**Background**
Farms and spraying contractors treat wet, steep or small fields that a tractor can't enter. They need an electric crop-spraying drone with a 50 L tank, sold through farm-equipment dealers. One person drives it to the field on a pickup, fills it, and flies it many times a day. We expect to build 200 a year.

**Goals**
- Carry 50 L, or 50 kg, of spray.
- Hover for at least 7 minutes with a full tank.
- Give at least 1.7 times the full weight in thrust, for gusts and stops.
- Spray up to 14 L/min, with left and right metered and shut off separately.
- Let the pilot set the droplet size from the ground, without changing parts.
- Be made ready for flight or road by one person without tools.
- Let the filters be cleaned while the tank is full.

**Constraints**
- Mass ready to fly, tank empty: 66.5 kg.
- Flying from a pad 3.5 m square, rotors included.
- On the road it stands in a pickup bed, in a space of 1.5 × 1.4 m.
- Nothing lifted by hand between flights weighs over 16 kg.
- The filler is no higher than 1.2 m above the ground and takes a 60 mm filling hose.
- At least 200 mm of clearance under the body, for stubble and furrows.
- Buyers' field chargers serve 18-cell lithium packs of 68.4 V nominal.
- The rotors must not start unless everything moved for transport is locked.
- It works in pesticide, fertiliser, dust and rain at 0 to 40 °C, and is hosed down daily.

The maker has a general machine shop, sheet-metal and composites rooms and an assembly hall. Outside suppliers cover casting, forging, all common plastics and rubber work, finishing, motors and electronics.

The designer's answer:

## What fifty litres asks of the rotors

A first mass sum gives frame, skids and electronics 18 kg, tank and plumbing 5 kg, four arms with rotors 25 kg and packs 27.5 kg: about 76 kg. That is over the target, so I size the drives for the heavier machine: 126 kg full, or 1,240 N.

Each rotor lifts 310 N on average. The 3.5 m pad allows 1.42 m propellers at ±806 mm, whose neighbouring tips pass 189 mm apart. Hover takes about 4 kW a shaft (310 N × 8.9 m/s ÷ 0.7), and about 250 A in all with 7 % losses.

| Choice | Taken | Alternative | Why it loses |
|---|---|---|---|
| Rotors | four of 1.42 m | six of 0.95 m on the same circle | 4.3 m² of disc instead of 6.3 m² takes 22 % more power, and adds two folding joints |
| Energy | two 30 Ah packs | one 30 Ah pack | with 14 kg less to lift it still gives 210 A, and 30 Ah × 0.8 lasts just under 7 min |
| | | one 60 Ah pack | 27.5 kg to lift |
| Tank | hung through the frame | on top of the frame | the neck would stand at 1.5 m |
| Spray | spinning discs | pressure tips | droplet size changes with the tip |

Four rotors can't fly on after losing one. That hazard stays open: the buyer must be asked whether a fall inside a closed area will do, and hasn't answered yet. The flight controller must at least keep it below 7 m/s and 10 m above the ground, cut the other three rotors within 0.3 s of a loss, and hold it inside a boundary marked 50 m from everybody, pilot included. The pad lies inside it too, so the rotors start with the pilot 50 m away.

In those 0.3 s three rotors at full thrust can add 1,770 N ÷ 66.5 kg × 0.3 s = 8 m/s. From 15 m/s and 13.3 m up, the farthest fall is 15 ÷ 9.81 × √(15² + 2 × 9.81 × 13.3) = 34 m. With 3.3 m flown before the cut and 2 m of arm and blade that makes 39 m, and leaves 11 m for slope, wind and skidding. The 0.3 s is to be tested.

## Keeping the weight near the middle

The tank hangs by its shoulder on two side beams, with a pack ahead and a pack behind, so trim changes little as it empties. Together they are centred 58 mm behind the rotors' centre, which leaves a longer front deck for the electronics. The price is trim: 81 kg × 58 mm ÷ 126 kg puts the centre of mass 37 mm aft, and each rear rotor carries 324 N.

A rear rotor then needs about 21 N m at 1,900 rpm. The 45 rpm/V outrunner gives 0.21 N m per ampere, so 22.7 N m at its rated 108 A. Full thrust of 590 N takes 39 N m of its 42 N m peak. The motor drives the propeller directly, with no reducer. Its lower bearing takes the thrust; the upper one slides on the shaft under a wave spring.

## Four long arms beside one short body

With upright hinge pins, front and rear arms would fold into the same space, because each reaches past the other's hinge. All four pins therefore lean 14° toward the nose. Over 126° the front arms go back and up, and the rear arms forward and down. Their rotor centres end 300 mm above and below arm level. Moulded clips are meant to hold the folded tubes against 1 g; whether that is enough on a rough road is to be tested.

Friction alone would let a folded blade swing out on a rough road, to about 1.1 m from the middle, where the pickup's space allows 0.7 m. So each arm has a hook-and-loop strap, glued at its root to the tube behind the motor pod. The loop round tube and blades takes 720 mm of its 900 mm. In flight it is wound up on the tube; that it stays so in the rotor's wash, wet and dusty, is to be tested.

Each arm is a 50 × 46 mm carbon tube. At the socket's mouth it sees 590 N × 0.635 m = 375 N m, or 108 MPa.

## A joint that opens by hand and holds in flight

At the butting faces the moment is 590 N × 0.745 m = 440 N m. It pries them open over a half-height of 40 mm, and hinge pin and hook share the 11 kN, about 5.5 kN each. The hook's back is 16 × 10 mm and lies 19 mm off the pull, so it sees about 280 MPa. That calls for 7075, and for 8 mm radii in the throat.

An over-centre lever draws the hook tight to about 2 kN. If the lever comes open, the hook still holds the arm. A proximity switch at each hook blocks the start until all four are home.

## Carrying arm loads across an open frame

The tank and packs leave no room for a thick beam from arm to arm. Decks and floors do that job, 93 mm apart between their mid-planes: 590 N × 641 mm ÷ 93 mm = 4.1 kN of push above and pull below. Spring pins take the shear at the corner blocks, and screws clamp. Between the rear blocks a milled divider adds a strut and tie.

Skids bent from 40 mm tube, with gusseted cross braces, hold the pumps 238 mm off the ground.

## From sump to disc

Two 8 L/min diaphragm pumps sit under the sloping tank bottom. The front one feeds both left nozzles and the rear one both right nozzles, so each side is metered alone. Each has a filter behind a cock.

At 4 L/min and 15,000 rpm a 75 mm disc takes 0.067 kg/s × (0.0375 m)² × 1,571 rad/s = 0.15 N m, of the nozzle motor's 0.16 N m. Disc speed sets the droplets.

Two power leads, a signal lead and an 8 mm hose run through each arm. They cross the hinge in a conduit that slides in the tube, and loose turns beyond it pay out as the arm folds.

Each pack drops onto a blade socket. Below that, a sealed distribution board feeds the two nearest speed controllers, and a tie joins the boards. The rotor leads have no fuses, since a blown fuse would drop a rotor; the packs' protection clears a short.

## Materials and processes for 200 machines

| Pieces | Material | Process | What it asks of the shape |
|---|---|---|---|
| Side beams | 6061-T6 | sawn channel, milled | one section end to end |
| Corner blocks, motor mounts | 6061-T6 | sawn from extrusion, milled | a constant outline |
| Floors | 6061-T6 | laser | flat |
| Decks, cross members | 5052-H32 | laser and bend | inner radius not under the thickness |
| Hinge forks, sockets, divider | 6061-T6 | milling | blended corners |
| Hooks, levers, blade hubs | 7075-T6 | milling | generous throats |
| Skids, camera stay | 6061-T6 | bent soft, then heat-treated | wide bends |
| Tank | HDPE | rotational moulding | 4 mm wall, large radii; fittings spin-welded |
| Hoods | ASA | thermoforming | 3° of draft |
| Pods, nozzle guards, board boxes | ASA, acetal, PC-ABS | injection moulding | even walls, draft |

Bought: arm tubes, stators and magnet rings, controllers, propeller blades and their straps, packs and sockets, pumps, sensors and bearings.

## Building and servicing

The frame is screwed up on a flat jig. The pin holes of each floor and deck are drilled once it is screwed on, through plate and block at once, or through plate, beam and divider. The floors come first, then skids, decks, sockets and boards, then the arms, the finished tank from above, the hoods, the blades and the packs.

A distribution board comes out through a hatch in the floor, with the frame still pinned. The tank lifts out after four M6 screws, its hose couplings and its plugs.

## Against the brief

| Target | Verdict |
|---|---|
| 50 L, 50 kg | drives sized for it; volume by fill test |
| 66.5 kg empty | **missed**: the pieces weigh 76.5 kg. The packs must shrink to 18 Ah: 76.5 − 27.5 × 12 ÷ 30 = 65.5 kg, to which about 11.5 m of 8 AWG lead add 1.3 kg, at 0.11 kg/m, and thin leads, conduits and hoses about 0.7 kg. That makes 67.5 kg, so at least 1 kg more must come off elsewhere, and more again for the switches, the blade catches and pack cases that don't shrink with their cells; where is still to be worked out. Full thrust takes 350 A a pack, and the present cells would give only 360 A × 18 ÷ 30 = 216 A, so the smaller packs need stronger cells, whose weight counts too; to be tested |
| 7 min full hover | to be tested; 60 Ah × 0.8 ÷ 250 A gives 11.5 min. At 66.5 kg empty, hover takes 250 A × (116.5 ÷ 126)^1.5 = 222 A, and the 18 Ah packs give 36 Ah × 0.8 ÷ 222 A = 7.8 min |
| 1.7 × weight | 4 × 590 ÷ 1,240 = 1.9, or 1.8 in trim, where each front rotor gives only 590 × 296 ÷ 324 = 539 N, for the 10 s that the packs bear it; to be tested |
| 14 L/min, sides separate | pumps rated 16 L/min; nozzle flow to be tested |
| Droplet size from the ground | by disc speed; range to be tested |
| Tool-free, one person | **missed in part**. No tools needed: levers, hooks, straps and drop-in packs; hand force at levers and rest clips to be tested. Without packs the machine still weighs 76.5 − 27.5 = 49 kg, too much for one person to lift off the pickup, so a loading ramp or hoist must be added |
| Filters with tank full | met: a cock at each |
| 3.5 m pad | met: 3.03 m over the blades |
| 1.5 × 1.4 m on the road | met: about 1.1 × 1.28 m with the blades tied back by the strap on each arm |
| 16 kg lifted | met: 13.75 kg a pack |
| Filler at 1.2 m, 60 mm hose | met: 1,057 mm, strainer at least 100 mm inside |
| 200 mm clearance | met: 238 mm at the pumps |
| 68.4 V chargers | met: 18-cell packs |
| No start unlocked | **missed in part**: four switches see the hooks, but not an open lever or a folded blade. Each lever needs a switch too, and each blade a catch that locks it open and a sensor for it, still to be worked out |
| Chemicals, washing, 0 to 40 °C | to be tested |

Weak spots:
- The rear motors hover at up to 96 % of their continuous rating while the tank is full, and rely on it emptying within minutes. At 116.5 kg full that falls to 89 %. The windings' heat at 40 °C has to be worked out for both weights, and if it is too high the motors must be larger.
- The hook's 2 kN preload is less than its pull even in loaded hover (324 N × 745 mm ÷ 80 mm = 3 kN), so the joint's lower edge eases open in flight. It needs a fatigue test. The hook must also sit lower or pull harder until the joint stays shut in hover; how much, and at what hand force, has to be worked out.
- The decks are thin struts, and their buckling load must be proved.
- Only hose length splits the flow between front and rear nozzles. The shorter hose on each side needs a restrictor, whose bore has to be worked out.

The model that follows doesn't have the firmer hooks, lever switches, blade catches with their sensors, hose restrictors, loading ramp or hoist, lighter packs and further savings of weight yet. It can't be released before they are in and the hazard of a lost rotor is settled with the buyer.

design.py (build123d, millimetres) builds the pieces and their assembly, and ends with product, the parts list, where each made piece names the folder of its shop programs. Its other words: bodies: what moves as one, the first standing still; joins: how the copies of a body hold; joints: a tree, each at 0 in the pose drawn; stops: copies that meet at the end of a range; springs: their two ends; cables: drawn only; order: each copy with the way it comes from, and how far; show: about six seconds of the product at work; carries: the load of its use; yearly: how many are made in a year; spec: the ratings, loads, sizes and flows of such a product; drives: what moves each axis; tools: tool points with their payload; balances: it walks, flies, swims or balances. Part 1 of 5:

FILE: design.py
"""Crop-spraying quadrotor with a 50 L tank and two batteries. The nose points to -x, the left side to -y."""
import functools
import math
from collections import namedtuple

from build123d import *


def sin(degrees):
    return math.sin(math.radians(degrees))


def cos(degrees):
    return math.cos(math.radians(degrees))


def tan(degrees):
    return math.tan(math.radians(degrees))


# ---------------------------------------------------------------- layout
ROTOR_XY = 806  # each rotor from the middle, along and across
ARM_ANGLE = 49  # arm against the long axis
ARM_Z = 755
TUBE_D, TUBE_BORE = 50, 46  # standard carbon arm tube
CLAMP_BORE = 50.1
TANK_X = 58  # middle of the tank and of the two batteries
BATTERY_OFF = 252  # each battery from the tank's middle
SOCKET_OFF = 345  # each battery socket and distribution board from the tank's middle

# ---------------------------------------------------------------- frame
BEAM_X, BEAM_Y = 432, 165  # half length; outer face of the web
BEAM_H, BEAM_W, BEAM_T = 90, 25, 2.5  # channel open to the inside
FRAME_LOW, FRAME_TOP = ARM_Z - BEAM_H / 2, ARM_Z + BEAM_H / 2
BOLT_Y = 151  # line of the screws in the beams' flanges
WINDOW_X, WINDOW_L, WINDOW_H, WINDOW_R = 268, 76, 44, 10  # cable way behind each corner block
MEMBERS = [(-BEAM_X, 1), (TANK_X - 316, -1), (TANK_X - 186, -1), (TANK_X + 316, 1), (BEAM_X, -1)]  # back face and way of the tabs
MEMBER_T, MEMBER_HALF, MEMBER_TAB, MEMBER_TAB_W, MEMBER_SCREW = 2.5, 160.5, 23, 19.5, 15
MEMBER_PLAY = 0.3  # to each flange of the channel
MEMBER_BEND = BEAM_H / 2 - BEAM_T - MEMBER_PLAY - 2 * MEMBER_T
MEMBER_WINDOW, MEMBER_WINDOW_PITCH = (64, 38), 78  # for lightness
DUCT_IN, DUCT_OUT, DUCT_H, DUCT_R = 119, 155, 44, 8  # window that carries the cables along each beam
MEMBER_X = [x + way * MEMBER_SCREW for x, way in MEMBERS]
DIVIDER_X, DIVIDER_T, DIVIDER_FOOT, DIVIDER_FOOT_T, DIVIDER_PLAY = TANK_X + 186, 5, 27, 9, 0.15  # between the rear corner blocks
DIVIDER_PIN, DIVIDER_SCREW, DIVIDER_NOTCH, DIVIDER_PRONG = 8, 19, 129, 20
DIVIDER_FOOT_IN, DIVIDER_BLEND = 131, 10  # each foot reaches in along its prong, and is blended into the web
DOWEL_D, DOWEL_L, DOWEL_PILOT = 5, 16, 4  # spring pins, 5.5 when free; their holes are drilled through on the screwed-up frame, from pilots in decks and floors
PLATE_T = 3  # decks and floors
PLATE_BAY, PLATE_ROOT_IN, PLATE_HAUNCH_X, PLATE_HAUNCH_Y, FLOOR_X = 314, 128, 378, 210, 462
EAR_OVER, HATCH = 6, (52, 226)  # each ear beyond its corner block, and the hatch by which plugs, board box and board come out downward
FLOOR_WINDOW_X, FLOOR_WINDOW = -385, (60, 170)  # for lightness
DECK_Z = FRAME_TOP + PLATE_T
FLOOR_Z = FRAME_LOW - PLATE_T

BLOCK_X = ROTOR_XY - (ROTOR_XY - BEAM_Y) / tan(ARM_ANGLE)  # the arm's axis passes the web here
BLOCK_REACH, BLOCK_FACE, BLOCK_FACE_T, BLOCK_WALL, BLOCK_FOOT = 60, 80, 12, 4, 6
BLOCK_IN, BLOCK_OUT, BLOCK_ROOT = -48, 96, -28  # ends of the feet, and root of the long wall
BLOCK_SCREWS = [(x, z) for x in (-39, 86) for z in (-32, 32)]
BLOCK_END_PITCH, BLOCK_END_THREAD = 26, 11  # three screws from the deck and three from the floor
FORK_SCREW_R = 30
CABLE_BORE, HINGE_BORE, CABLE_MOUTH, KEEPER_LAND = 38, 43, 47, 7
CONDUIT_D, KEEPER_D, KEEPER_T, KEEPER_SEAT = 24, 42, 3, 2.6  # corrugated conduit across the hinge, and the rubber ring that holds it in the fork

# ---------------------------------------------------------------- arm hinge
PIN_TILT = 14  # all four pins lean to the nose: the front arms fold back and up, the rear arms forward and down
FOLD = 126
PIN_LEAN = math.degrees(math.asin(sin(PIN_TILT) * cos(ARM_ANGLE)))  # of the pin along its arm
PIN_ROLL = math.degrees(math.asin(sin(PIN_TILT) * sin(ARM_ANGLE) / cos(PIN_LEAN)))  # and about it
HINGE_D, FORK_L, COLLAR_L, SOCKET_L = 80, 44, 24, 110
PIN_D, PIN_Y, LUG_R, KNUCKLE_HALF, LUG_IN, LUG_OUT = 10, 45, 12, 21, 22.1, 36.5
LUG_CLEAR = PIN_Y - LUG_R - 0.5
FORK_POCKET_R, FORK_POCKET_W, FORK_POCKET_ARC, FORK_POCKET_DEEP = 30.8, 12.6, 35, 32  # in its back, between the screws, for lightness
RELIEF_R = 6.5  # where a lug meets the butting face
BUSH_D, BUSH_L, BUSH_FLANGE, BUSH_T = 12, 12, 18, 1  # steel-backed: 75 MPa at full thrust, of the 250 that it bears
TUBE_SEAT, SLEEVE_D, RIB_Z, RIB_HALF = 30, 60, 39, 8
SLIT, SLIT_SAW, SLIT_END, SLIT_Z = 2, 50, 58, -47
SOCKET_SCREWS, SOCKET_SCREW_Z, SOCKET_SCREW_Y = (62, 96), -33, 7
DOG_X = 80  # set screw that keeps the tube from twisting
PAD_Y, PAD_HALF, PAD_ROOT = -53, 16, -36  # rib for the latch
LATCH_T, LATCH_Y, LATCH_FLOOR, LATCH_PIVOT, LATCH_CATCH, CATCH_D = 10, -45, -33, 13, -12, 6
LATCH_TAIL, LATCH_OPEN, JAW_LEAN, JAW_REACH, RAMP_ANGLE, RAMP_L = 70, 20, 7, 7, 35, 11
HOOK_BACK, THROAT_R = 16, 8  # depth of the hook behind the roller, and the blends of its throat
LATCH_PIN_D, LATCH_BORE, LATCH_THROW, LATCH_NUT = 10, 8, 0.9, 6  # the hook's pivot is an eccentric, by which the preload is set
LEVER_L, LEVER_T, LEVER_GRIP, LEVER_OPEN, LEVER_PAST = 70, 4, 10, 52, 7
CAM_D, CAM_THROW, ROLLER_D, ROLLER_L = 14, 3, 18, 14
SENSOR_D, SENSOR_L, SENSOR_GAP, SENSOR_LANE = 4, 15, 0.5, -15.5  # tells the flight controller that the hook is home; tensioned, the gap is 0.6 to 0.8 of a sure 1.2
SPRING_X, SPRING_D, SPRING_WIRE, SPRING_COILS, SPRING_FREE, SPRING_SEAT, SPRING_POCKET = 26, 7.5, 0.9, 11, 30, -28, -7.5
SPRING_L = SPRING_SEAT - LATCH_Y - SPRING_POCKET
ARM_L = (ROTOR_XY - BEAM_Y) / sin(ARM_ANGLE) - BLOCK_REACH - FORK_L  # butting face to rotor

REST_X, REST_Y, REST_Z = 60, 344, 156  # the folded tube lies here, above or below the arms' level
REST_W, REST_T, REST_FOOT, REST_KNEE, REST_SLANT = 20, 8, -34, 18, 55
REST_SCREWS = (-24, -4)
HOLDER_W, HOLDER_D, HOLDER_T, HOLDER_L = 32, 20, 5, 76
CLIP_IN, CLIP_WALL, CLIP_HIGH, CLIP_MOUTH = 25.4, 16, 33, 48

# ---------------------------------------------------------------- landing gear
LEG_TOP, LEG_CORNER = (363, BOLT_Y, FLOOR_Z), (550, 300, 37)
SKID_D, SKID_WALL, SKID_R = 40, 1.5, 90
LEG_RUN, LEG_SPREAD, LEG_DROP = LEG_CORNER[0] - LEG_TOP[0], LEG_CORNER[1] - LEG_TOP[1], LEG_TOP[2] - LEG_CORNER[2]
LEG_L = math.hypot(LEG_RUN, LEG_SPREAD, LEG_DROP)
LEG_TILT = math.degrees(math.acos(LEG_DROP / LEG_L))
LEG_RAKE = math.degrees(math.atan2(LEG_RUN, LEG_DROP))
LEG_SPLAY = math.degrees(math.atan2(LEG_SPREAD, LEG_DROP))
PLUG_COLLAR, PLUG_D, PLUG_L, PLUG_BORE, PLUG_DEEP, PLUG_BOLT = 14, 36.7, 72, 32, 54, 56
BRACE_Z, BRACE_W, BRACE_T, BRACE_END = 445, 20, 2, 16
GUSSET_T, GUSSET_PITCH, GUSSET_EDGE = 3, 60, 11  # makes leg and brace one stiff corner
SLEEVE_OUT, SLEEVE_BORE, LEG_SLEEVE_L = 10, 7, 38  # the brace's bolts clamp through sleeves, and don't crush the tubes
BRACE_DOWN = (LEG_TOP[2] - BRACE_Z) / LEG_DROP  # share of the leg above the brace
BRACE_Y = LEG_TOP[1] + BRACE_DOWN * LEG_SPREAD
FOOT_X, FOOT_L, FOOT_D, FOOT_BORE, FOOT_GROOVE, FOOT_PITCH, FOOT_DEEP = 303, 72, 2 * LEG_CORNER[2], SKID_D - 0.6, 5, 18, 8

# ---------------------------------------------------------------- drive; x runs outward along the arm from the rotor, z from the tube's axis
MOUNT_IN, MOUNT_OUT, MOUNT_RING, MOUNT_TOP, MOUNT_DECK, MOUNT_HALF, MOUNT_NECK = -68, 38, 58, 42, 5, 47, 14
MOUNT_LOW, MOUNT_PAD, MOUNT_SLIT, MOUNT_CORE = -39, 22, 12, 49
MOUNT_WINDOW, MOUNT_WINDOW_R = (-35, 3, -20, 29), 9  # parts the clamp into two rings, for lightness
MOUNT_TRIM_X, MOUNT_TRIM_Y, MOUNT_STEP, MOUNT_TRIM_R = -31, 16, (-52, -10, -27), 7  # deck behind the motor and idle side of the pad are cut back
MOUNT_SCREWS, MOUNT_SCREW_Z = (-45, 16), -34
MOUNT_DOG_X = 20  # set screw that locates the mount on the tube before it is clamped
MOTOR_SCREWS = [(x, y) for x in (-20, 20) for y in (-38, 38)]
ESC_SCREWS = [(-50, -9), (-50, 9)]
DROP_D = 16  # way for the nozzle's hose and lead
TUBE_SLOT_X, TUBE_SLOT_L, TUBE_SLOT_W = -112, 44, 26  # the leads rise to the speed controller
STRAP_X, STRAP_W, STRAP_D = -205, 25, 65  # five turns of the strap that ties the folded blades back
POD_WALL, POD_R, POD_TOP, POD_LOW, POD_WAIST, POD_NOSE, POD_TAIL = 2, 6, 71, -49, 38, 82, -152
POD_CREASE, POD_STEP_X, POD_STEP_Z = (-66, 60), -43, -43.5
ESC_IN, ESC_OUT, ESC_HALF, ESC_LOW, ESC_SEAM, ESC_TOP = -148, -79, 42, 57, 73, 101  # the speed controller's case stands out of the pod
FIN_PITCH, FIN_GAP, FIN_H, FIN_BACK, FINS = 5.5, 3.5, 16, 8, 13
POD_SCREW_X, POD_SCREWS = -60, [(48, 46), (MOUNT_PAD, MOUNT_SCREW_Z)]  # seat and height of each boss
POD_BOSS, POD_WELL, POD_MOUTH = 12, 8.6, 96

# the motor, from the mount's top face
MOTOR_D, RING_LOW, RING_TOP, RING_T, MAGNET_T, MAGNETS = 148, 31, 87, 2, 3, 42
STATOR_D, STATOR_LOW, STATOR_H, TEETH = 136.6, 38, 30, 36
BASE_D, BASE_T, BASE_W, BASE_COLUMN, BASE_HUB, BASE_TOP, BASE_PILOT, BASE_PILOT_H, BASE_BORE = 100, 9, 58, 44, 42, 75, 40, 2, 28
BASE_NOTCH_Y, BASE_NOTCH_W = 27, 24  # between the screws, for lightness
BASE_FLAT = 19.8  # the stator's bore has this flat too, and it takes the motor's torque
BEARING_D, BEARING_OUT, BEARING_RING, BEARING_BALL, BEARING_W = 17, 35, 22.8, 4.8, 10  # upper bearing, 6003
LOWER_D, LOWER_OUT, LOWER_RING, LOWER_BALL, BEARING_LOW = 12, 32, 18.4, 6, 12  # lower bearing, 6201
SEAT_TIGHT, PRELOAD_H = 0.025, 2  # N7: the seats stay tight to 80 deg C, and have retaining compound too
COVER_LOW, COVER_TOP, COVER_WEB, COVER_RIM, COVER_HUB, COVER_HUB_LOW, COVER_BOSS, COVER_SKIRT = 73, 100, 3.5, 134, 50, 86, 23, 45
COVER_ROOM, COVER_LUG, COVER_BLEND = 140, 12, 8.5  # the rim is thick only at its screws
VENTS, VENT_IN, VENT_OUT, VENT_SPOKE, NOTCH_W, NOTCH_H = 6, 33, 62, 14, 26, 7
RING_SCREWS, RING_SCREW_Z = 8, 79
SHAFT_HEAD, SHAFT_HEAD_H, SHAFT_SEAT, RETAINER_D, RETAINER_T = 24, 4, 18, 18, 3
BLADE_BOLT_X, HUB_H, HUB_END, HUB_HALF, HUB_RIDGE, HUB_POCKET = 40, 17, 19, 21, 3, 7
HUB_SCREWS = [(x, y) for x in (-15, 15) for y in (-11, 11)]
BLADE_ROOT, BLADE_T, BLADE_WASHER, BRIDGE_T, BRIDGE_SINK = 40, 18, 1, 10, 2.5
PIVOT_D, PIVOT_BORE, PIVOT_L, PIVOT_SEAT, BLADE_PLAY = 12, 8.2, 29, 4, 0.2  # the sleeve that each blade turns on, and how much of it stands in the hub
CONE_SPRING_D, CONE_SPRING_BORE, CONE_SPRING_T, CONE_SPRING_H = 25, 12.2, 0.7, 1.05  # DIN 2093 C, 1.6 high when free
BRIDGE_GAP = BLADE_T + 3 * BLADE_WASHER + BLADE_PLAY
BLADE_FOLD = (-129.5, 144)  # back until it meets the hub, and forward until it meets the other blade's eye
# from the bolt: station, leading edge y and z, trailing edge y and z, thickness
BLADE = [(8, 18, 9, -18, 9, 17), (30, 23, 9.5, -25, 8, 17.3), (70, 27, 15, -42, -5, 14.5), (130, 38, 19, -68, -23, 11.5), (200, 40, 20, -70, -24, 10), (290, 37, 18, -60, -16, 8.5),
         (440, 29, 8, -47, -13, 6.5), (560, 21, -2, -36, -13, 4.5), (630, 12, -10, -28, -17, 3), (671, -6, -22, -24, -25, 1.6)]

# ---------------------------------------------------------------- nozzle
POST_X, POST_D, POST_H, YOKE_T, YOKE_W = 30, 12, 26, 16, 26
STALK_D, STALK_BORE, STALK_L, STALK_THREAD, STALK_END = 20, 13, 118, 18, YOKE_T
LINER_BORE, LINER_D, LINER_L, LINER_FLANGE = 12, 14, 9, 20  # bush that keeps hose and lead off the stalk's mouth
STALK_NECK_D, STALK_NECK = 17, (-116, -98)
STALK_SLOT_Z, STALK_SLOT_L, STALK_SLOT_W = -72, 40, 9  # the hose leaves here
CONE_H, CONE_TOP, CONE_RIM, CONE_RIM_T, CONE_THREAD, CONE_SPIGOT = 22, 23, 44, 4, 35, 9
HEAD_D, HEAD_L, HEAD_BORE, HEAD_FLOOR, HEAD_SCREW = 38, 50, 33, 3, 12.5
HEAD_DRAIN_D, HEAD_DRAIN_UP = 3, 2  # just over the floor, on the feed tube's side; it lets out what runs down the stalk
SPINNER_D, SPINNER_L = 32, 36  # the disc's motor
GUARD_D, GUARD_H, GUARD_T = 88, 17, 2  # the spray rises 0.6 mm on its way out, and passes 4 mm under the skirt
GUARD_RIBS, GUARD_RIB_H, GUARD_RIB_T = 6, 7, 1.4
WELL_D, WELL_T, WELL_LOW = 16, 1.5, -23  # leads the liquid down round the shaft onto the disc's middle
INLET_R, INLET_Z, INLET_SLANT, INLET_L, INLET_D, INLET_BORE = 6.6, -17, 45, 44, 6, 5
DISC_D, DISC_LOW_D, DISC_H, DISC_T, DISC_RIBS, DISC_RIB_H, DISC_DROP = 75, 56, 16, 2, 18, 1, 38
YOKE_Z = MOUNT_LOW - POST_H - YOKE_T
CONE_Z = YOKE_Z - STALK_L
HEAD_Z = CONE_Z - CONE_H - CONE_RIM_T
GUARD_Z = HEAD_Z - HEAD_L

# ---------------------------------------------------------------- tank; x from its middle, z from the floor
TANK_WALL, TANK_HALF, TANK_SIDE, SHOULDER_HALF, SHOULDER_SIDE = 4, 183, 115, 187, 178
BELLY_END, BELLY_BEVEL = 55, 25  # half of each flat end, and the angle at which it falls away to the sides
TANK_SEAT, TANK_EAVES, TANK_TOP, TANK_APEX, SUMP_Z, TANK_V, TANK_BLEND = FRAME_TOP + 4, 943, 997, 324, 329, 12, 7
PILOT_HALF, PILOT_SIDE, PILOT_LOW = 110, BEAM_Y - BEAM_W - 2, 780  # swelling that centres the tank between the beams
RECESS_X, RECESS_Z, RECESS_H, RECESS_DEEP, RECESS_R, RECESS_BLEND = 55, (498, 660), 92, 14, 22, 9
NECK_D, NECK_TOP, CAP_LOW, CAP_TOP, CAP_T, CAP_RIM, CAP_RIBS = 154, 1026, 1027, 1057, 3, 182, 16
MOUTH_D, COLLAR_BORE, COLLAR_TOP, CAP_PITCH, SEAL_T, STRAINER_T, STRAINER_H = 130, 122, 1051.5, 3, 3, 1.5, 80
STRAINER_RIM, BREATHER = 130, 6  # 16 L/min of air come in at 80 Pa
SUMP_D, SUMP_FLANGE, SUMP_L, SUMP_THREAD, SUMP_PITCH = 20, 30, 18, 13.16, 1.337  # G1/4
SUMP_SEAL_T, OUTLET_THREAD = 1.5, 12
OUTLET_Z = SUMP_Z - SUMP_L - 0.8 * SUMP_SEAL_T  # its seal is squeezed by a fifth
PUMP_X, PUMP_SCREWS = 40, [(x, y) for x in (40, 80) for y in (-40, 40)]  # face of the pump's head from the tank's middle; the rest from that face
PUMP_AXIS, PUMP_PORT_X, PUMP_PORTS, PUMP_FOOT = -46, 16, (-32, -62), 4
METER_Z, METER_EARS, SPRAY_HUB_Z, SPRAY_HUB_EARS, LEVEL_Z, LEVEL_EARS = 630, 38, 514, 46, 428, 20  # on the far wall
INSERT_D, INSERT_FLANGE, INSERT_HEAD = 8, 2, 16
ANCHOR_X, ANCHOR_Y, ANCHOR_D, ANCHOR_HEAD, ANCHOR_L = 100, 154.5, 11, 18, 12  # four screws hold the shoulder on the beams
BUFFER_L, BUFFER_H, BUFFER_T, BUFFER_Z = 100, 14, 3, 727  # keeps the tank off the metal ahead of it and behind
TICK_X, TICK_L, TICK_Z, TICK_PITCH, TICKS = 31, 20, 836, 25, 5  # level marks, 3 L apart

# ---------------------------------------------------------------- batteries, hoods and sensors
BATTERY_T, BATTERY_W, BATTERY_LOW, BATTERY_TOP = 120, 250, 496, 874
BATTERY_LID, BATTERY_SCREW_X = 18, 22
GUIDE_W, GUIDE_T, GUIDE_EAR, GUIDE_H, GUIDE_L, GUIDE_GROOVE, GUIDE_DEEP, GUIDE_SCREW = 36, 14, 24, 14, 108, 16.8, 8, 10
GUIDE_FLARE, GUIDE_FLARE_L = 5, 15  # lead-in of the groove
GRIP_W, GRIP_DEEP = 110, 24  # hollow for the fingers under the handle
GUIDE_X = [TANK_X + s * BATTERY_OFF for s in (-1, 1)]
SOCKET_X = [TANK_X + s * SOCKET_OFF for s in (-1, 1)]
SOCKET_EAR, SOCKET_TOP, SOCKET_HALF, SOCKET_WINDOW = 47, 857, (21, 39), (11, 34)
FOAM_T, FOAM_SEAT = 3, 2  # seals of socket and board box, squeezed by a third
BOARD_W, BOARD_L, BOARD_T, BOARD_R, BOARD_STAND = 44, 188, 3.2, 4, 13  # hangs under the deck, parts downward, on the socket's posts
BOARD_HOLES = [(x, y) for x in (-15, 15) for y in (-87, 87)]
STANDOFF_D, STANDOFF_THREAD, BLIND_NUT_H, BLIND_NUT_THREAD = 4.2, 6.5, 9.5, 7.5  # closed fasteners, clinched in the deck: no hole leads into the box
BOARD_PLUGS, PLUG_PITCH, PLUG_H, PLUG_PIN, PLUG_BODY = (-72, -41, 72), 18, 33, 8, (17.5, 8.5)
BOARD_AUX, BOARD_DATA = 3.2, -3.2  # places of the fused outlet and of the way for the battery's data lead
DATA_HOLE, AUX_HOLE, AUX_PITCH = 4, 1.6, 5
POST_BUSH_D, POST_BUSH_BORE, POST_FLANGE, POST_FLANGE_T, POST_PROUD, POST_WASHER_H = 12, 6.5, 16, 1.5, 1, 1.6
POST_HOLE = POST_BUSH_D + 0.2
BOX_WALL, BOX_ROOM, BOX_DEEP, BOX_EAR, BOX_EAR_T, BOX_LEAD = 2, 1, 33, 105, 5, 14  # sealed box round the board
DRAIN_Y, DRAIN_D = 34, 8  # it breathes and drains through a plug in its floor

HOOD_WALL, HOOD_R, HOOD_DRAFT, HOOD_HALF, HOOD_LOW, HOOD_SILL = 2, 10, 3, 170, 716, 813
NOSE_X, FRONT_HOOD_X, FRONT_HOOD_TOP, TAIL_X, REAR_HOOD_X, REAR_HOOD_TOP = -548, -317, 945, 527, 377, 874
HOOD_NOTCH, HOOD_CUT_X, HOOD_CUT_HALF, HOOD_CUT_R = BEAM_X + 3, 427, 62, 12  # the rear hood's wall goes round the battery socket
HOOD_TAB, HOOD_TAB_L, HOOD_SCREW, HOOD_TAB_Y, HOOD_WASHER = 24, 28, 19, 100, 1
GASKET_T, GASKET_IN, GASKET_OUT = 15, 162, 173
RTK_X, RTK_Y = BLOCK_X + 2, BEAM_Y + 19
AERIALS, AERIAL_L, STUD_HOLE = [(-512, -62), (500, 62)], 78, 12.5  # one radio antenna hangs inside each hood, so that frame, packs and tank never screen both
BEACON, BEACON_SCREWS, BEACON_THREAD, BEACON_SEAL_T = (412, 95), (-7, 7), 9, 1
BEACON_Z = REAR_HOOD_TOP + 0.8 * BEACON_SEAL_T  # its seal is squeezed by a fifth
CAMERA_X, CAMERA_Z, CAMERA_ROD, CAMERA_BEND, CAMERA_REACH = -449, 637, 12, 24, 38
RADAR_T, RADAR_LOW, RADAR_FRONT, RADAR_HALF, RADAR_BACK_HALF = 2, 411, 26, 45, 24
AVIONICS = {"Flight controller": (-410, 0, 72, 52, 18), "CAN hub": (-400, 100, 60, 44, 16), "Power module": (-400, -100, 54, 38, 16), "Radio receiver": (-490, 0, 44, 60, 16),
            "Voltage converter": (478, 0, 50, 90, 24)}  # place and case of each unit on the decks

X, Y, Z = Vector(1, 0, 0), Vector(0, 1, 0), Vector(0, 0, 1)
SIDES = (-1, 1)
LEAD_IN = 0.3  # chamfer at the mouth of a reamed hole
SEAM = 1
PITCH = {3: 0.5, 4: 0.7, 5: 0.8, 6: 1, 8: 1.25, 12: 1.75}
CLINCH = {4: (5.4, 7.9), 5: (6.4, 8.7)}  # shank and body of a self-clinching nut

# ---------------------------------------------------------------- features
Bore = namedtuple("Bore", "at way d depth kind")  # kind: drill (through), blind, flat, ream, tap (blind), tap through
Flange = namedtuple("Flange", "start end angle radius length")  # the plate lies to the left of start to end; a positive angle folds up
SUB = Mode.SUBTRACT


def bore(at, way, d, depth, kind="drill"):
    return Bore(Vector(at), Vector(way).normalized(), d, depth, kind)


def rod(at, way, d, length, mode=Mode.ADD, end_d=None):
    """A cylinder or cone from a point along a direction."""
    with Locations(Plane(at, z_dir=way)):
        up = (Align.CENTER, Align.CENTER, Align.MIN)
        Cylinder(d / 2, length, align=up, mode=mode) if end_d is None else Cone(d / 2, end_d / 2, length, align=up, mode=mode)


def core_depth(hole):
    """A blind thread is drilled three pitches deeper than it is tapped."""
    return hole.depth + 3 * PITCH[hole.d]


def drill(holes):
    for h in holes:
        rod(h.at, h.way, h.d, h.depth, SUB)
        if h.kind == "ream":
            rod(h.at, h.way, h.d + 2 * LEAD_IN, LEAD_IN, SUB, h.d)
        if h.kind == "blind":
            rod(h.at + h.way * h.depth, h.way, h.d, h.d / 2 / tan(59), SUB, 0)
        if h.kind == "tap":
            core = h.d - PITCH[h.d]
            rod(h.at, h.way, core, core_depth(h), SUB)
            rod(h.at + h.way * core_depth(h), h.way, core, core / 2 / tan(70), SUB, 0)


def figure(points):
    """A polygon; a third number rounds that corner."""
    with BuildSketch() as sketch:
        flat = [p[:2] for p in points]
        turning = sum(a[0] * b[1] - b[0] * a[1] for a, b in zip(flat, flat[1:] + flat[:1]))
        Polygon(*(flat if turning > 0 else flat[::-1]), align=None)
        for p in points:
            if len(p) > 2:
                fillet(sketch.vertices().sort_by_distance((p[0], p[1], 0))[0], p[2])
    return sketch.sketch


def oblong(x0, x1, y0, y1, r=0):
    return figure([(x, y, r) if r else (x, y) for x, y in ((x0, y0), (x1, y0), (x1, y1), (x0, y1))])


def slot(x, y, length, width, angle=0):
    with BuildSketch() as sketch:
        with Locations((x, y)):
            SlotOverall(length, width, rotation=angle)
    return sketch.sketch


def both_sides(half):
    """An outline from its half at y > 0."""
    return [*half, *[(p[0], -p[1], *p[2:]) for p in reversed(half)]]


def prism(sketch, plane, start, end, mode=Mode.ADD):
    extrude(plane.offset(start) * sketch, amount=end - start, dir=plane.z_dir, mode=mode)


def block(x0, x1, y0, y1, z0, z1, r=0, mode=Mode.ADD):
    prism(oblong(min(x0, x1), max(x0, x1), min(y0, y1), max(y0, y1), r), Plane.XY, min(z0, z1), max(z0, z1), mode)


def seam(outline, z):
    """The groove at which two halves of a case meet."""
    with BuildSketch(Plane.XY.offset(z - SEAM / 2)) as band:
        add(outline)
        offset(amount=-SEAM, mode=SUB)
    extrude(band.sketch, amount=SEAM, mode=SUB)


def spin(profile, mode=Mode.ADD):
    """A (radius, z) outline turned about z."""
    revolve(Plane.XZ * figure(profile), Axis.Z, mode=mode)


def teardrop(d, *tips):
    """A circle drawn out along tangents to flat tips; each tip is its two corners, counter-clockwise."""
    with BuildSketch() as sketch:
        Circle(d / 2)
        for corners in tips:
            touch = [math.degrees(math.atan2(p[1], p[0]) + s * math.acos(d / 2 / math.hypot(*p[:2]))) for p, s in zip(corners, SIDES)]
            first, last = [(d / 2 * cos(a), d / 2 * sin(a)) for a in touch]
            add(figure([(0, 0), first, *corners, last]))
    return sketch.sketch


def facet(azimuth, elevation, point):
    return Vector(cos(azimuth) * cos(elevation), sin(azimuth) * cos(elevation), sin(elevation)), Vector(point)


def faceted(facets, radius, wall=0, mirror_x=False, mirror_y=True):
    """The convex body inside these planes and their mirror images, with all edges rounded; with wall, the room inside it."""
    planes = {(round(n.X * i, 9), round(n.Y * j, 9), round(n.Z, 9)): n.dot(p) for n, p in facets for i in ((1, -1) if mirror_x else (1,)) for j in ((1, -1) if mirror_y else (1,))}
    with BuildPart() as body:
        Box(3000, 3000, 3000)
        for normal, distance in planes.items():
            split(bisect_by=Plane(Vector(normal) * (distance - radius), z_dir=normal), keep=Keep.BOTTOM)
        offset(amount=radius - wall, kind=Kind.ARC)
    return body.part


def flange_axes(f, t):
    """Along the bend, outward from the plate, up or down, and a point on the bend's axis."""
    a, b = Vector(*f.start), Vector(*f.end)
    along, up = (b - a).normalized(), Z * math.copysign(1, f.angle)
    return along, along.cross(Z), up, a + Z * (t + f.radius if f.angle > 0 else -f.radius)


def leg_seat(f, t, along_bend, from_bend, inside=False):
    """A place on the outer or inner face of a flange, with z out of that face."""
    along, out, up, centre = flange_axes(f, t)
    turn = abs(f.angle)
    normal, run = out * sin(turn) - up * cos(turn), out * cos(turn) + up * sin(turn)
    point = centre + normal * (f.radius + (0 if inside else t)) + run * from_bend + along * along_bend
    return Plane(point, x_dir=run, z_dir=-normal if inside else normal).location


def fold(flanges, t):
    for f in flanges:
        along, out, up, centre = flange_axes(f, t)
        turn, width = abs(f.angle), math.dist(f.start, f.end)
        at = lambda r, a, run=0: (r * sin(a) + run * cos(a), -r * cos(a) + run * sin(a))
        with BuildSketch() as section:
            with BuildLine():
                ThreePointArc(at(f.radius, 0), at(f.radius, turn / 2), at(f.radius, turn))
                Polyline(at(f.radius, turn), at(f.radius, turn, f.length), at(f.radius + t, turn, f.length), at(f.radius + t, turn))
                ThreePointArc(at(f.radius + t, turn), at(f.radius + t, turn / 2), at(f.radius + t, 0))
                Line(at(f.radius + t, 0), at(f.radius, 0))
            make_face()
        extrude(Plane(centre, x_dir=out, z_dir=out.cross(up)) * section.sketch, amount=width, dir=along)


def seat(at, way):
    return Plane(at, z_dir=way).location


def axis_of(place, way=Z):
    plane = Plane(place)
    return plane.x_dir * way.X + plane.y_dir * way.Y + plane.z_dir * way.Z


def point_of(place, point=(0, 0, 0)):
    return (place * Pos(point)).position


def hole_at(place, d, depth, kind="drill"):
    """A hole that goes in under a seat."""
    return bore(place.position, -axis_of(place), d, depth, kind)


def mirrored(part, plane=Plane.XZ):
    with BuildPart() as other:
        add(part.mirror(plane))
    return other.part


# ================================================================ frame
BEAM_BOLT = BOLT_Y - BEAM_Y
FRAME_HOLES = [*[(x, 5.5) for x in (*MEMBER_X, DIVIDER_X + DIVIDER_SCREW)], (DIVIDER_X + DIVIDER_PIN, DOWEL_D)]
BEAM_HOLES = [
    *[bore((s * (BLOCK_X + x), 0, z), -Y, 6.6, BEAM_T) for s in SIDES for x, z in BLOCK_SCREWS],
    *[bore((s * REST_X, 0, s * z), -Y, 5.5, BEAM_T) for s in SIDES for z in REST_SCREWS],
    *[bore((x, BEAM_BOLT, s * BEAM_H / 2), Z * -s, size, BEAM_T) for s in SIDES for x, size in FRAME_HOLES],
    *[bore((TANK_X + i * ANCHOR_X, ANCHOR_Y - BEAM_Y, s * BEAM_H / 2), Z * -s, size, BEAM_T) for s, size in ((1, 6.6), (-1, 11)) for i in SIDES],  # for the tank's screws and their key
    *[bore((x + s * GUIDE_SCREW, BEAM_BOLT, BEAM_H / 2), -Z, CLINCH[5][0], BEAM_T) for s in SIDES for x in GUIDE_X],
    *[bore((s * LEG_TOP[0], BEAM_BOLT, BEAM_H / 2), -Z, 14, BEAM_T) for s in SIDES],  # the leg screw passes here
    *[bore((s * LEG_TOP[0], BEAM_BOLT, -BEAM_H / 2), Z, 9, BEAM_T) for s in SIDES]]


def channel(width, depth, wall, side_wall):
    """A U with its back on the first axis, open toward the second."""
    w, i = width / 2, width / 2 - side_wall
    return [(-w, 0), (w, 0), (w, depth), (i, depth), (i, wall), (-i, wall), (-i, depth), (-w, depth)]


BEAM_SECTION = [(-v, u) for u, v in channel(BEAM_H, BEAM_W, BEAM_T, BEAM_T)]


def beam_window(s):
    return oblong(s * WINDOW_X - WINDOW_L / 2, s * WINDOW_X + WINDOW_L / 2, -WINDOW_H / 2, WINDOW_H / 2, WINDOW_R)


@functools.cache
def make_side_beam_right():
    with BuildPart() as beam:
        prism(figure(BEAM_SECTION), Plane.YZ, -BEAM_X, BEAM_X)
        for s in SIDES:
            prism(beam_window(s), Plane.XZ, 0, BEAM_T, SUB)
        drill(BEAM_HOLES)
    return beam.part


def make_side_beam_left():
    return mirrored(make_side_beam_right())


MEMBER_FLANGES = [Flange((s * max(ends), s * MEMBER_BEND), (s * min(ends), s * MEMBER_BEND), 90, MEMBER_T, MEMBER_TAB - 2 * MEMBER_T)
                  for s in SIDES for ends in ((MEMBER_HALF, MEMBER_HALF - MEMBER_TAB_W), (-MEMBER_HALF, MEMBER_TAB_W - MEMBER_HALF))]
MEMBER_NUTS = [seat((i * BOLT_Y, s * (MEMBER_BEND + MEMBER_T), MEMBER_SCREW), Y * -s) for s in SIDES for i in SIDES]


def member_windows(t):
    for x in (-MEMBER_WINDOW_PITCH, 0, MEMBER_WINDOW_PITCH):
        prism(slot(x, 0, *MEMBER_WINDOW), Plane.XY, 0, t, SUB)


def make_cross_member():
    """Stressed to 110 MPa by the most yaw that the flight controller gives, 100 N up and down at the rotors."""
    with BuildPart() as member:
        block(-MEMBER_HALF, MEMBER_HALF, -MEMBER_BEND, MEMBER_BEND, 0, MEMBER_T)
        for s in SIDES:
            block(s * DUCT_IN, s * DUCT_OUT, -DUCT_H / 2, DUCT_H / 2, 0, MEMBER_T, DUCT_R, SUB)
        member_windows(MEMBER_T)
        fold(MEMBER_FLANGES, MEMBER_T)
        drill([hole_at(p, CLINCH[5][0], MEMBER_T) for p in MEMBER_NUTS])
    return member.part


DIVIDER_HALF = BEAM_H / 2 - BEAM_T - DIVIDER_PLAY
DIVIDER_HOLES = [bore((i * BOLT_Y, s * DIVIDER_HALF, z), Y * -s, 5, depth, kind) for s in SIDES for i in SIDES
                 for z, depth, kind in ((DIVIDER_PIN, DIVIDER_FOOT_T + DIVIDER_BLEND, "drill"), (DIVIDER_SCREW, DIVIDER_FOOT_T, "tap through"))]


def make_bay_divider():
    """Strut and tie between the rear arms, pinned to deck and floor; with it the decks buckle at 1.8 times full thrust, and no stress passes 140 MPa."""
    notch = DIVIDER_HALF - DIVIDER_PRONG
    with BuildPart() as divider:
        block(-MEMBER_HALF, MEMBER_HALF, -DIVIDER_HALF, DIVIDER_HALF, 0, DIVIDER_T)
        for s in SIDES:
            for i in SIDES:
                block(i * DIVIDER_FOOT_IN, i * MEMBER_HALF, s * (DIVIDER_HALF - DIVIDER_FOOT_T), s * DIVIDER_HALF, DIVIDER_T, DIVIDER_FOOT)
        web = divider.faces().filter_by(Plane.XY).group_by(Axis.Z)[1][0]
        fillet(web.edges().filter_by_position(Axis.X, 1 - MEMBER_HALF, MEMBER_HALF - 1).filter_by_position(Axis.Y, 1 - DIVIDER_HALF, DIVIDER_HALF - 1), DIVIDER_BLEND)
        for s in SIDES:
            block(s * DIVIDER_NOTCH, s * 2 * MEMBER_HALF, -notch, notch, 0, DIVIDER_T, 12, SUB)
        member_windows(DIVIDER_T)
        drill(DIVIDER_HOLES)
    return divider.part


def make_spring_pin():
    r = DOWEL_D / 2
    with BuildPart() as pin:
        spin([(r - 1, 0), (r - 0.3, 0), (r, -1), (r, 1 - DOWEL_L), (r - 0.3, -DOWEL_L), (r - 1, -DOWEL_L)])
        block(0, DOWEL_D, -0.3, 0.3, -DOWEL_L, 0, mode=SUB)
    return pin.part


ARM_WAY, ARM_ACROSS = Vector(cos(ARM_ANGLE), sin(ARM_ANGLE), 0), Vector(-sin(ARM_ANGLE), cos(ARM_ANGLE), 0)


def on_block_face(across, back=0):
    return ARM_WAY * (BLOCK_REACH - back) + ARM_ACROSS * across


def xy(point, *radius):
    return (point.X, point.Y, *radius)


BLOCK_LONG, BLOCK_SHORT = on_block_face(BLOCK_FACE / 2), on_block_face(-BLOCK_FACE / 2)
BLOCK_SECTION = [(BLOCK_OUT, 0), (BLOCK_OUT, BLOCK_FOOT), (BLOCK_SHORT.X + 4, BLOCK_FOOT), xy(BLOCK_SHORT), xy(BLOCK_LONG), (BLOCK_ROOT, BLOCK_FOOT), (BLOCK_IN, BLOCK_FOOT), (BLOCK_IN, 0),
                 (BLOCK_ROOT + BLOCK_WALL, 0), xy(on_block_face(BLOCK_FACE / 2 - 6, BLOCK_FACE_T)), xy(on_block_face(-BLOCK_FACE / 2 + 6, BLOCK_FACE_T)), (BLOCK_SHORT.X - 11, 0)]
FORK_PATTERN = [45, 135, 225, 315]
BLOCK_HOLES = [*[bore((x, BLOCK_FOOT, z), -Y, 6.6, BLOCK_FOOT) for x, z in BLOCK_SCREWS],
               *[bore(on_block_face(FORK_SCREW_R * cos(a)) + Z * FORK_SCREW_R * sin(a), -ARM_WAY, 6, BLOCK_FACE_T, "tap through") for a in FORK_PATTERN]]

BLOCK_END_POINTS = [on_block_face(k * BLOCK_END_PITCH, BLOCK_FACE_T / 2) for k in (-1, 0, 1)]
BLOCK_PIN_POINTS = [on_block_face(s * BLOCK_END_PITCH / 2, BLOCK_FACE_T / 2) for s in SIDES]  # the pins take the shear, and the screws clamp
BLOCK_END_HOLES = [*[bore(p + Z * s * BEAM_H / 2, Z * -s, 5, BLOCK_END_THREAD, "tap") for s in SIDES for p in BLOCK_END_POINTS],
                   *[bore(p + Z * s * BEAM_H / 2, Z * -s, DOWEL_D, DOWEL_L - 1, "blind") for s in SIDES for p in BLOCK_PIN_POINTS]]


def make_corner_block():
    """A hat section; the side beam is bolted across its back, deck and floor across its ends."""
    with BuildPart() as corner:
        prism(figure(BLOCK_SECTION), Plane.XY, -BEAM_H / 2, BEAM_H / 2)
        rod(on_block_face(0), -ARM_WAY, CABLE_BORE, BLOCK_FACE_T, SUB)
        drill(BLOCK_HOLES + BLOCK_END_HOLES)
    return corner.part


# ---------------------------------------------------------------- hoods, decks and floors
NOSE_SIDE = facet(129, HOOD_DRAFT, (-447, HOOD_HALF, DECK_Z))
FRONT_WALL = facet(0, HOOD_DRAFT, (FRONT_HOOD_X, 0, HOOD_SILL))
HOOD_SIDE = facet(90, HOOD_DRAFT, (0, HOOD_HALF, HOOD_SILL))
TAIL_WALL = facet(0, HOOD_DRAFT, (TAIL_X, 0, DECK_Z))
UNDER_HOOD = facet(0, -90, (0, 0, HOOD_LOW - 3 * HOOD_R))
FRONT_HOOD = [HOOD_SIDE, NOSE_SIDE, FRONT_WALL, UNDER_HOOD, facet(180, HOOD_DRAFT, (NOSE_X, 0, DECK_Z)), facet(90, 30, (0, 168, 851)), facet(134, 28, (-447, 168, 851)),
              facet(158, 48, (-500, 100, 880)), facet(180, 56, (NOSE_X + 3, 0, 872)), facet(0, 90, (0, 0, FRONT_HOOD_TOP))]
REAR_HOOD = [HOOD_SIDE, TAIL_WALL, UNDER_HOOD, facet(180, HOOD_DRAFT, (REAR_HOOD_X, 0, HOOD_SILL)), facet(0, 66, (485, 0, REAR_HOOD_TOP)), facet(0, 90, (0, 0, REAR_HOOD_TOP))]


def hood_tab(wall, near, down):
    """A tab of the deck that lies against the inside of a hood's wall."""
    normal, point = wall
    level = Vector(normal.X, normal.Y, 0).normalized()
    axis_z, inset = (FRAME_TOP - PLATE_T, 2 * PLATE_T) if down else (DECK_Z + PLATE_T, -PLATE_T)
    middle = Vector(*near, axis_z)
    middle += level * ((normal.dot(point - middle) - HOOD_WALL - inset) / normal.dot(level))
    half = Z.cross(level if down else -level) * HOOD_TAB / 2
    return Flange(xy(middle - half), xy(middle + half), (90 - HOOD_DRAFT) * (-1 if down else 1), PLATE_T, HOOD_TAB_L)


def with_mirror(flanges):
    return [g for f in flanges for g in (f, f._replace(start=(f.end[0], -f.end[1]), end=(f.start[0], -f.start[1])))]


FRONT_TABS = with_mirror([hood_tab(NOSE_SIDE, (-495, 128), True), hood_tab(FRONT_WALL, (FRONT_HOOD_X, HOOD_TAB_Y), False)])
REAR_TABS = with_mirror([hood_tab(HOOD_SIDE, (485, HOOD_HALF), True), hood_tab(TAIL_WALL, (TAIL_X, HOOD_TAB_Y), True)])


def tab_nuts(tabs):
    return [leg_seat(f, PLATE_T, HOOD_TAB / 2, HOOD_SCREW, inside=f.angle < 0) for f in tabs]


def hood_seats(tabs):
    return [Pos(0, 0, FRAME_TOP) * p * Pos(0, 0, -PLATE_T - HOOD_WALL) * Rot(180, 0, 0) for p in tab_nuts(tabs)]


@functools.cache
def hood_body(front, wall=0):
    plain = faceted(FRONT_HOOD if front else REAR_HOOD, HOOD_R, wall)
    if front:
        return plain
    bay = faceted([facet(0, -HOOD_DRAFT, (HOOD_CUT_X, 0, HOOD_SILL)), facet(90, -HOOD_DRAFT, (0, HOOD_CUT_HALF, HOOD_SILL))], HOOD_CUT_R, -wall)
    with BuildPart() as body:
        add(plain)
        add(bay, mode=SUB)
        fillet(new_edges(plain, bay, combined=body.part), HOOD_R - 3 - wall)
    return body.part


def hood_holes(tabs):
    return [hole_at(p, 4.5, HOOD_WALL) for p in hood_seats(tabs)]


def make_front_hood():
    with BuildPart() as hood:
        add(hood_body(True))
        add(hood_body(True, HOOD_WALL), mode=SUB)
        block(-600, 0, -200, 200, 0, HOOD_LOW, mode=SUB)
        block(-HOOD_NOTCH, 0, -200, 200, 0, HOOD_SILL, mode=SUB)  # steps over the frame
        drill(hood_holes(FRONT_TABS))
    return hood.part


BEACON_HOLES = [bore((BEACON[0] + x, BEACON[1], REAR_HOOD_TOP), -Z, 4.5, HOOD_WALL) for x in (0, *BEACON_SCREWS)]  # for its lead and screws


def make_rear_hood():
    with BuildPart() as hood:
        add(hood_body(False))
        add(hood_body(False, HOOD_WALL), mode=SUB)
        block(0, 600, -200, 200, 0, HOOD_LOW, mode=SUB)
        block(0, HOOD_NOTCH, -200, 200, 0, HOOD_SILL, mode=SUB)
        drill([*hood_holes(REAR_TABS), *BEACON_HOLES])
    return hood.part


def make_hood_washer():
    """Keeps the spray out of the screw's hole"""
    return ring(4, 9, 0, HOOD_WASHER)


def plate_outline(s, tip):
    """Half of a deck or floor at the nose (s = -1) or tail: an arm along the beam, an ear over the corner block, then the tip.
    Deck and floor carry the arms' root moment across the frame, as 2.3 kN of push and pull in hover."""
    bay, guide, first = TANK_X + s * PLATE_BAY, GUIDE_X[s > 0] + s * (GUIDE_W / 2 + 1), min(TANK_X + s * 190, BLOCK_X + BLOCK_IN) if s > 0 else TANK_X - 190
    edge, inner = BEAM_Y + BLOCK_FOOT, BEAM_Y - BEAM_W
    root = [(bay, PLATE_ROOT_IN, 18), (guide + s * 14, PLATE_ROOT_IN, 10), (guide, inner)]
    heel = [] if s > 0 else [(first, BEAM_Y, 3), (s * (BLOCK_X + BLOCK_IN), BEAM_Y)]
    ear = [(s * (BLOCK_X + x), BEAM_Y + y) for x, y in ((BLOCK_ROOT, BLOCK_FOOT), *[xy(p + ARM_WAY * EAR_OVER) for p in (BLOCK_LONG, BLOCK_SHORT)])]
    haunch = [(PLATE_HAUNCH_X, PLATE_HAUNCH_Y, 30), (BEAM_X, PLATE_HAUNCH_Y - 12, 12)] if s > 0 else [(-BEAM_X, GASKET_OUT, 3)]
    return [*root, (first, inner, 3), *heel, (s * (BLOCK_X + BLOCK_IN), edge, 3), *ear, *haunch, *tip]


def block_end_points(s, points=BLOCK_END_POINTS):
    return [(s * (BLOCK_X + p.X), j * (BEAM_Y + p.Y)) for j in SIDES for p in points]


def plate_holes(s):
    """For the screws and pins into cross members and corner blocks, and for each leg's screw or its key."""
    holes = [*[((x, j * BOLT_Y), d) for x, d in FRAME_HOLES if (x - TANK_X) * s > 0 for j in SIDES], *[(p, 5.5) for p in block_end_points(s)],
             *[(p, DOWEL_D) for p in block_end_points(s, BLOCK_PIN_POINTS)], *[((s * LEG_TOP[0], j * BOLT_Y), 9) for j in SIDES]]
    return [bore((*p, PLATE_T), -Z, d, PLATE_T) for p, d in holes]


def centred(half, r):
    return oblong(-half[0], half[0], -half[1], half[1], r)


def deck(s, tabs, tip, extra):
    side = s > 0
    with BuildPart() as plate:
        prism(figure(both_sides(plate_outline(s, [(s * BEAM_X, BEAM_Y), *tip]))), Plane.XY, 0, PLATE_T)
        for f in tabs:
            if f.angle > 0:  # lanced from the deck; the cables come up through its window
                y, x = (f.start[1] + f.end[1]) / 2, f.start[0]
                block(x, x + s * (HOOD_TAB_L + 10), y - HOOD_TAB / 2 - 3, y + HOOD_TAB / 2 + 3, 0, PLATE_T, mode=SUB)
        fold(tabs, PLATE_T)
        prism(Pos(SOCKET_X[side], 0) * centred(SOCKET_WINDOW, 8), Plane.XY, 0, PLATE_T, SUB)
        drill([*plate_holes(s), *[hole_at(p, CLINCH[4][0], PLATE_T) for p in tab_nuts(tabs)],
               *[bore((GUIDE_X[side] + i * GUIDE_SCREW, j * BOLT_Y, PLATE_T), -Z, 5.5, PLATE_T) for i in SIDES for j in SIDES],
               *[bore((SOCKET_X[side], j * y, PLATE_T), -Z, CLINCH[4][0], PLATE_T) for j in SIDES for y in (SOCKET_EAR, BOX_EAR)],
               *[bore((SOCKET_X[side] + x, y, PLATE_T), -Z, STANDOFF_D, PLATE_T) for x, y in BOARD_HOLES], *extra])
    return plate.part

FLOOR_LEADS, DECK_LEADS = [(-366, 112), (-446, 24)], (SOCKET_X[1], 124)  # the radar's and camera's leads leave here, and the converter's and the rear antenna's come up
GROMMETS = {"Grommet": (12, 8, 16), "Deck grommet": (20, 15, 24)}  # hole, bore and lips
GROMMET_LIP = 1.5


def make_front_deck():
    a, b = Vector(*FRONT_TABS[0].start), Vector(*FRONT_TABS[0].end)
    on_edge = lambda x: (x, a.Y + (b.Y - a.Y) * (x - a.X) / (b.X - a.X))
    return deck(-1, FRONT_TABS, [(-BEAM_X - 6, BEAM_Y), on_edge(-452), (*on_edge(NOSE_X + 8), 8)],
                [bore((*p, PLATE_T), -Z, STUD_HOLE, PLATE_T) for p in ((-RTK_X, -RTK_Y), (-RTK_X, RTK_Y), AERIALS[0])])


def make_rear_deck():
    x, y = REAR_TABS[-1].start[0], REAR_TABS[0].start[1]
    return deck(1, REAR_TABS, [(BEAM_X + 8, y), (x, y, 10)], [bore((*p, PLATE_T), -Z, d, PLATE_T) for p, d in ((DECK_LEADS, GROMMETS["Deck grommet"][0]), (AERIALS[1], STUD_HOLE))])


def floor(s, windows, extra):
    with BuildPart() as plate:
        prism(figure(both_sides(plate_outline(s, [(s * BEAM_X, BEAM_Y), (s * FLOOR_X, BEAM_Y, 6)]))), Plane.XY, 0, PLATE_T)
        for x, (width, length) in [(SOCKET_X[s > 0], HATCH), *windows]:
            prism(slot(x, 0, length, width, 90), Plane.XY, 0, PLATE_T, SUB)
        drill([*plate_holes(s), *extra])
    return plate.part


def make_front_floor():
    return floor(-1, [(FLOOR_WINDOW_X, FLOOR_WINDOW)], [bore((CAMERA_X, 0, PLATE_T), -Z, 6.6, PLATE_T), *[bore((*p, PLATE_T), -Z, GROMMETS["Grommet"][0], PLATE_T) for p in FLOOR_LEADS]])


def make_rear_floor():
    return floor(1, [], [])


def make_front_gasket():
    x = FRONT_HOOD_X - 2
    with BuildPart() as gasket:
        prism(figure(both_sides([(x + 10, GASKET_OUT, 8), (-BEAM_X, GASKET_OUT), (-BEAM_X, GASKET_IN), (x, GASKET_IN, 4)])), Plane.XY, 0, GASKET_T)
    return gasket.part


def make_rear_gasket():
    x, y = REAR_HOOD_X + 4, HOOD_CUT_HALF
    with BuildPart() as gasket:
        prism(figure(both_sides([(HOOD_CUT_X - 2, y - 4, 8), (x - 10, y - 4, 8), (x - 10, GASKET_OUT, 8), (BEAM_X, GASKET_OUT), (BEAM_X, GASKET_IN), (x, GASKET_IN, 4), (x, y + 6, 4), (HOOD_NOTCH - 1, y + 6, 16)])), Plane.XY, 0, GASKET_T)
    return gasket.part


# ---------------------------------------------------------------- arm rests
HOLDER_SECTION = channel(HOLDER_W, HOLDER_D, HOLDER_T, (HOLDER_W - REST_W - 0.6) / 2)
HOLDER_HOLES = [bore((0, HOLDER_T, z), -Y, 5.5, HOLDER_T) for z in REST_SCREWS]


def make_rest_holder():
    with BuildPart() as holder:
        prism(figure(HOLDER_SECTION), Plane.XY, -HOLDER_L / 2, HOLDER_L / 2)
        drill(HOLDER_HOLES)
    return holder.part


REST_STEP = REST_Y - CLIP_IN - CLIP_WALL - REST_T - HOLDER_T - BEAM_Y  # from the foot to the pad that carries the clip
REST_BEND = 1.5 * REST_T
REST_MIDDLE = (REST_STEP - (2 * REST_BEND + REST_T) * (1 - cos(REST_SLANT))) / sin(REST_SLANT)
REST_PAD = REST_Z + CLIP_HIGH - REST_KNEE - (2 * REST_BEND + REST_T) * sin(REST_SLANT) - REST_MIDDLE * cos(REST_SLANT)
REST_FLANGES = [Flange((0, REST_W / 2), (0, -REST_W / 2), REST_SLANT, REST_BEND, REST_KNEE - REST_FOOT), Flange((REST_MIDDLE, -REST_W / 2), (REST_MIDDLE, REST_W / 2), -REST_SLANT, REST_BEND, REST_PAD)]
REST_SEATS = [leg_seat(REST_FLANGES[0], REST_T, REST_W / 2, REST_KNEE - z, inside=True) for z in REST_SCREWS]

REST_HOLES = [hole_at(p, 5.5, REST_T) for p in REST_SEATS]


def make_rest_strut():
    with BuildPart() as strut:
        block(0, REST_MIDDLE, -REST_W / 2, REST_W / 2, 0, REST_T)
        fold(REST_FLANGES, REST_T)
        drill(REST_HOLES)
    return strut.part


def make_rest_clip():
    """Hard jaws that snap over the folded tube, which crosses them at a slant and spreads each by 7 mm: they hold the arm against 1 g. x points away from the frame."""
    high = CLIP_HIGH + CLIP_WALL
    with BuildPart() as clip:
        prism(figure(both_sides([(-CLIP_IN - CLIP_WALL, high - 8, 6), (-12, high + 2, 14), (24, high - 4, 6), (34, CLIP_MOUTH / 2 + 8, 2), (20, CLIP_MOUTH / 2, 5), (6, CLIP_HIGH, 10), (-CLIP_IN, CLIP_HIGH, 22)])), Plane.XY, -REST_W / 2, REST_W / 2)
    return clip.part


# ================================================================ arm hinge; x runs outward from the butting face, the left hand's pin lies at +y
PIN_FRAME = Rot(0, PIN_LEAN, 0)
PIN_PLANE, PIN_SIDE = Plane(PIN_FRAME), Plane(PIN_FRAME * Plane.YZ.location)
PIN_WAY = PIN_PLANE.z_dir
LATCH_TIP = ((PAD_Y, 21), (PAD_Y, -21))


def on_pin(x, y, z):
    return point_of(PIN_FRAME, (x, y, z))


def butt_cut(s):
    """What is taken away in front of the fork (s = 1) or the socket (s = -1), seen along the pin."""
    with BuildSketch() as sketch:
        add(oblong(min(0, s * 60), max(0, s * 60), -70, 70))
        with Locations((0, PIN_Y - LUG_R - RELIEF_R)):
            Circle(RELIEF_R)
        with Locations((0, PIN_Y)):
            Circle(LUG_R, mode=SUB)
    return sketch.sketch


def fork_outline():
    return teardrop(HINGE_D, ((PIN_Y + LUG_R, -29), (PIN_Y + LUG_R, 29)), LATCH_TIP)


def collar_outline():
    return teardrop(HINGE_D, ((PIN_Y + LUG_R, -HINGE_D / 2), (PIN_Y + LUG_R, HINGE_D / 2)), LATCH_TIP)


def sleeve_outline():
    return teardrop(SLEEVE_D, ((RIB_HALF, RIB_Z), (-RIB_HALF, RIB_Z)), ((-RIB_HALF, -RIB_Z), (RIB_HALF, -RIB_Z)))


def latch_rib(slot_half):
    for s in SIDES:
        prism(oblong(-70, PAD_ROOT, *sorted((s * PAD_HALF, s * 60))), PIN_SIDE, -70, 70, SUB)
    prism(oblong(-70, LATCH_FLOOR, -slot_half, slot_half), PIN_SIDE, -70, 70, SUB)


def bell_mouth(s):
    rod((0, 0, 0), PIN_PLANE.x_dir * s, CABLE_MOUTH, 5, SUB, CABLE_MOUTH - 10)


LATCH_HALF = LATCH_T / 2 + 0.2
LEVER_HALF = LATCH_HALF + LEVER_T
CATCH_X = LATCH_CATCH - LATCH_PIVOT
CAM_AT = Vector(-cos(LEVER_PAST - JAW_LEAN), -sin(LEVER_PAST - JAW_LEAN), 0) * CAM_THROW
JAW_TOUCH = X * CATCH_X + CAM_AT + Vector(-cos(JAW_LEAN), sin(JAW_LEAN), 0) * ROLLER_D / 2


def jaw_x(y):
    return JAW_TOUCH.X + (y - JAW_TOUCH.Y) * tan(JAW_LEAN)


JAW_TIP = jaw_x(JAW_REACH) - 4
SENSOR_X, SENSOR_FACE = LATCH_PIVOT + JAW_TIP + 1, LATCH_Y + JAW_REACH + SENSOR_GAP
SENSOR_HOLE = bore(on_pin(SENSOR_X, LATCH_FLOOR, 0), Y, SENSOR_D + 0.1, -LATCH_FLOOR - HINGE_BORE / 2 + 1)


FORK_SEAT = -FORK_L + 10
FORK_POINTS = [(FORK_SCREW_R * cos(a - PIN_ROLL), FORK_SCREW_R * sin(a - PIN_ROLL)) for a in FORK_PATTERN]
FORK_HOLES = [*[h for p in FORK_POINTS for h in (bore((2 * LUG_R, *p), -X, 11, 2 * LUG_R - FORK_SEAT, "flat"), bore((FORK_SEAT, *p), -X, 6.6, FORK_L + FORK_SEAT))],
              bore(on_pin(0, PIN_Y, KNUCKLE_HALF), -PIN_WAY, PIN_D, 2 * KNUCKLE_HALF, "ream"), bore(on_pin(LATCH_CATCH, LATCH_Y, PAD_HALF), -PIN_WAY, CATCH_D - 0.02, 2 * PAD_HALF, "ream")]


def fork_pockets():
    with BuildSketch() as sketch:
        for s in SIDES:
            with BuildLine(mode=Mode.PRIVATE):
                arc = CenterArc((0, 0), FORK_POCKET_R, 90 * s - PIN_ROLL - FORK_POCKET_ARC / 2, FORK_POCKET_ARC)
            SlotArc(arc, FORK_POCKET_W)
    return sketch.sketch
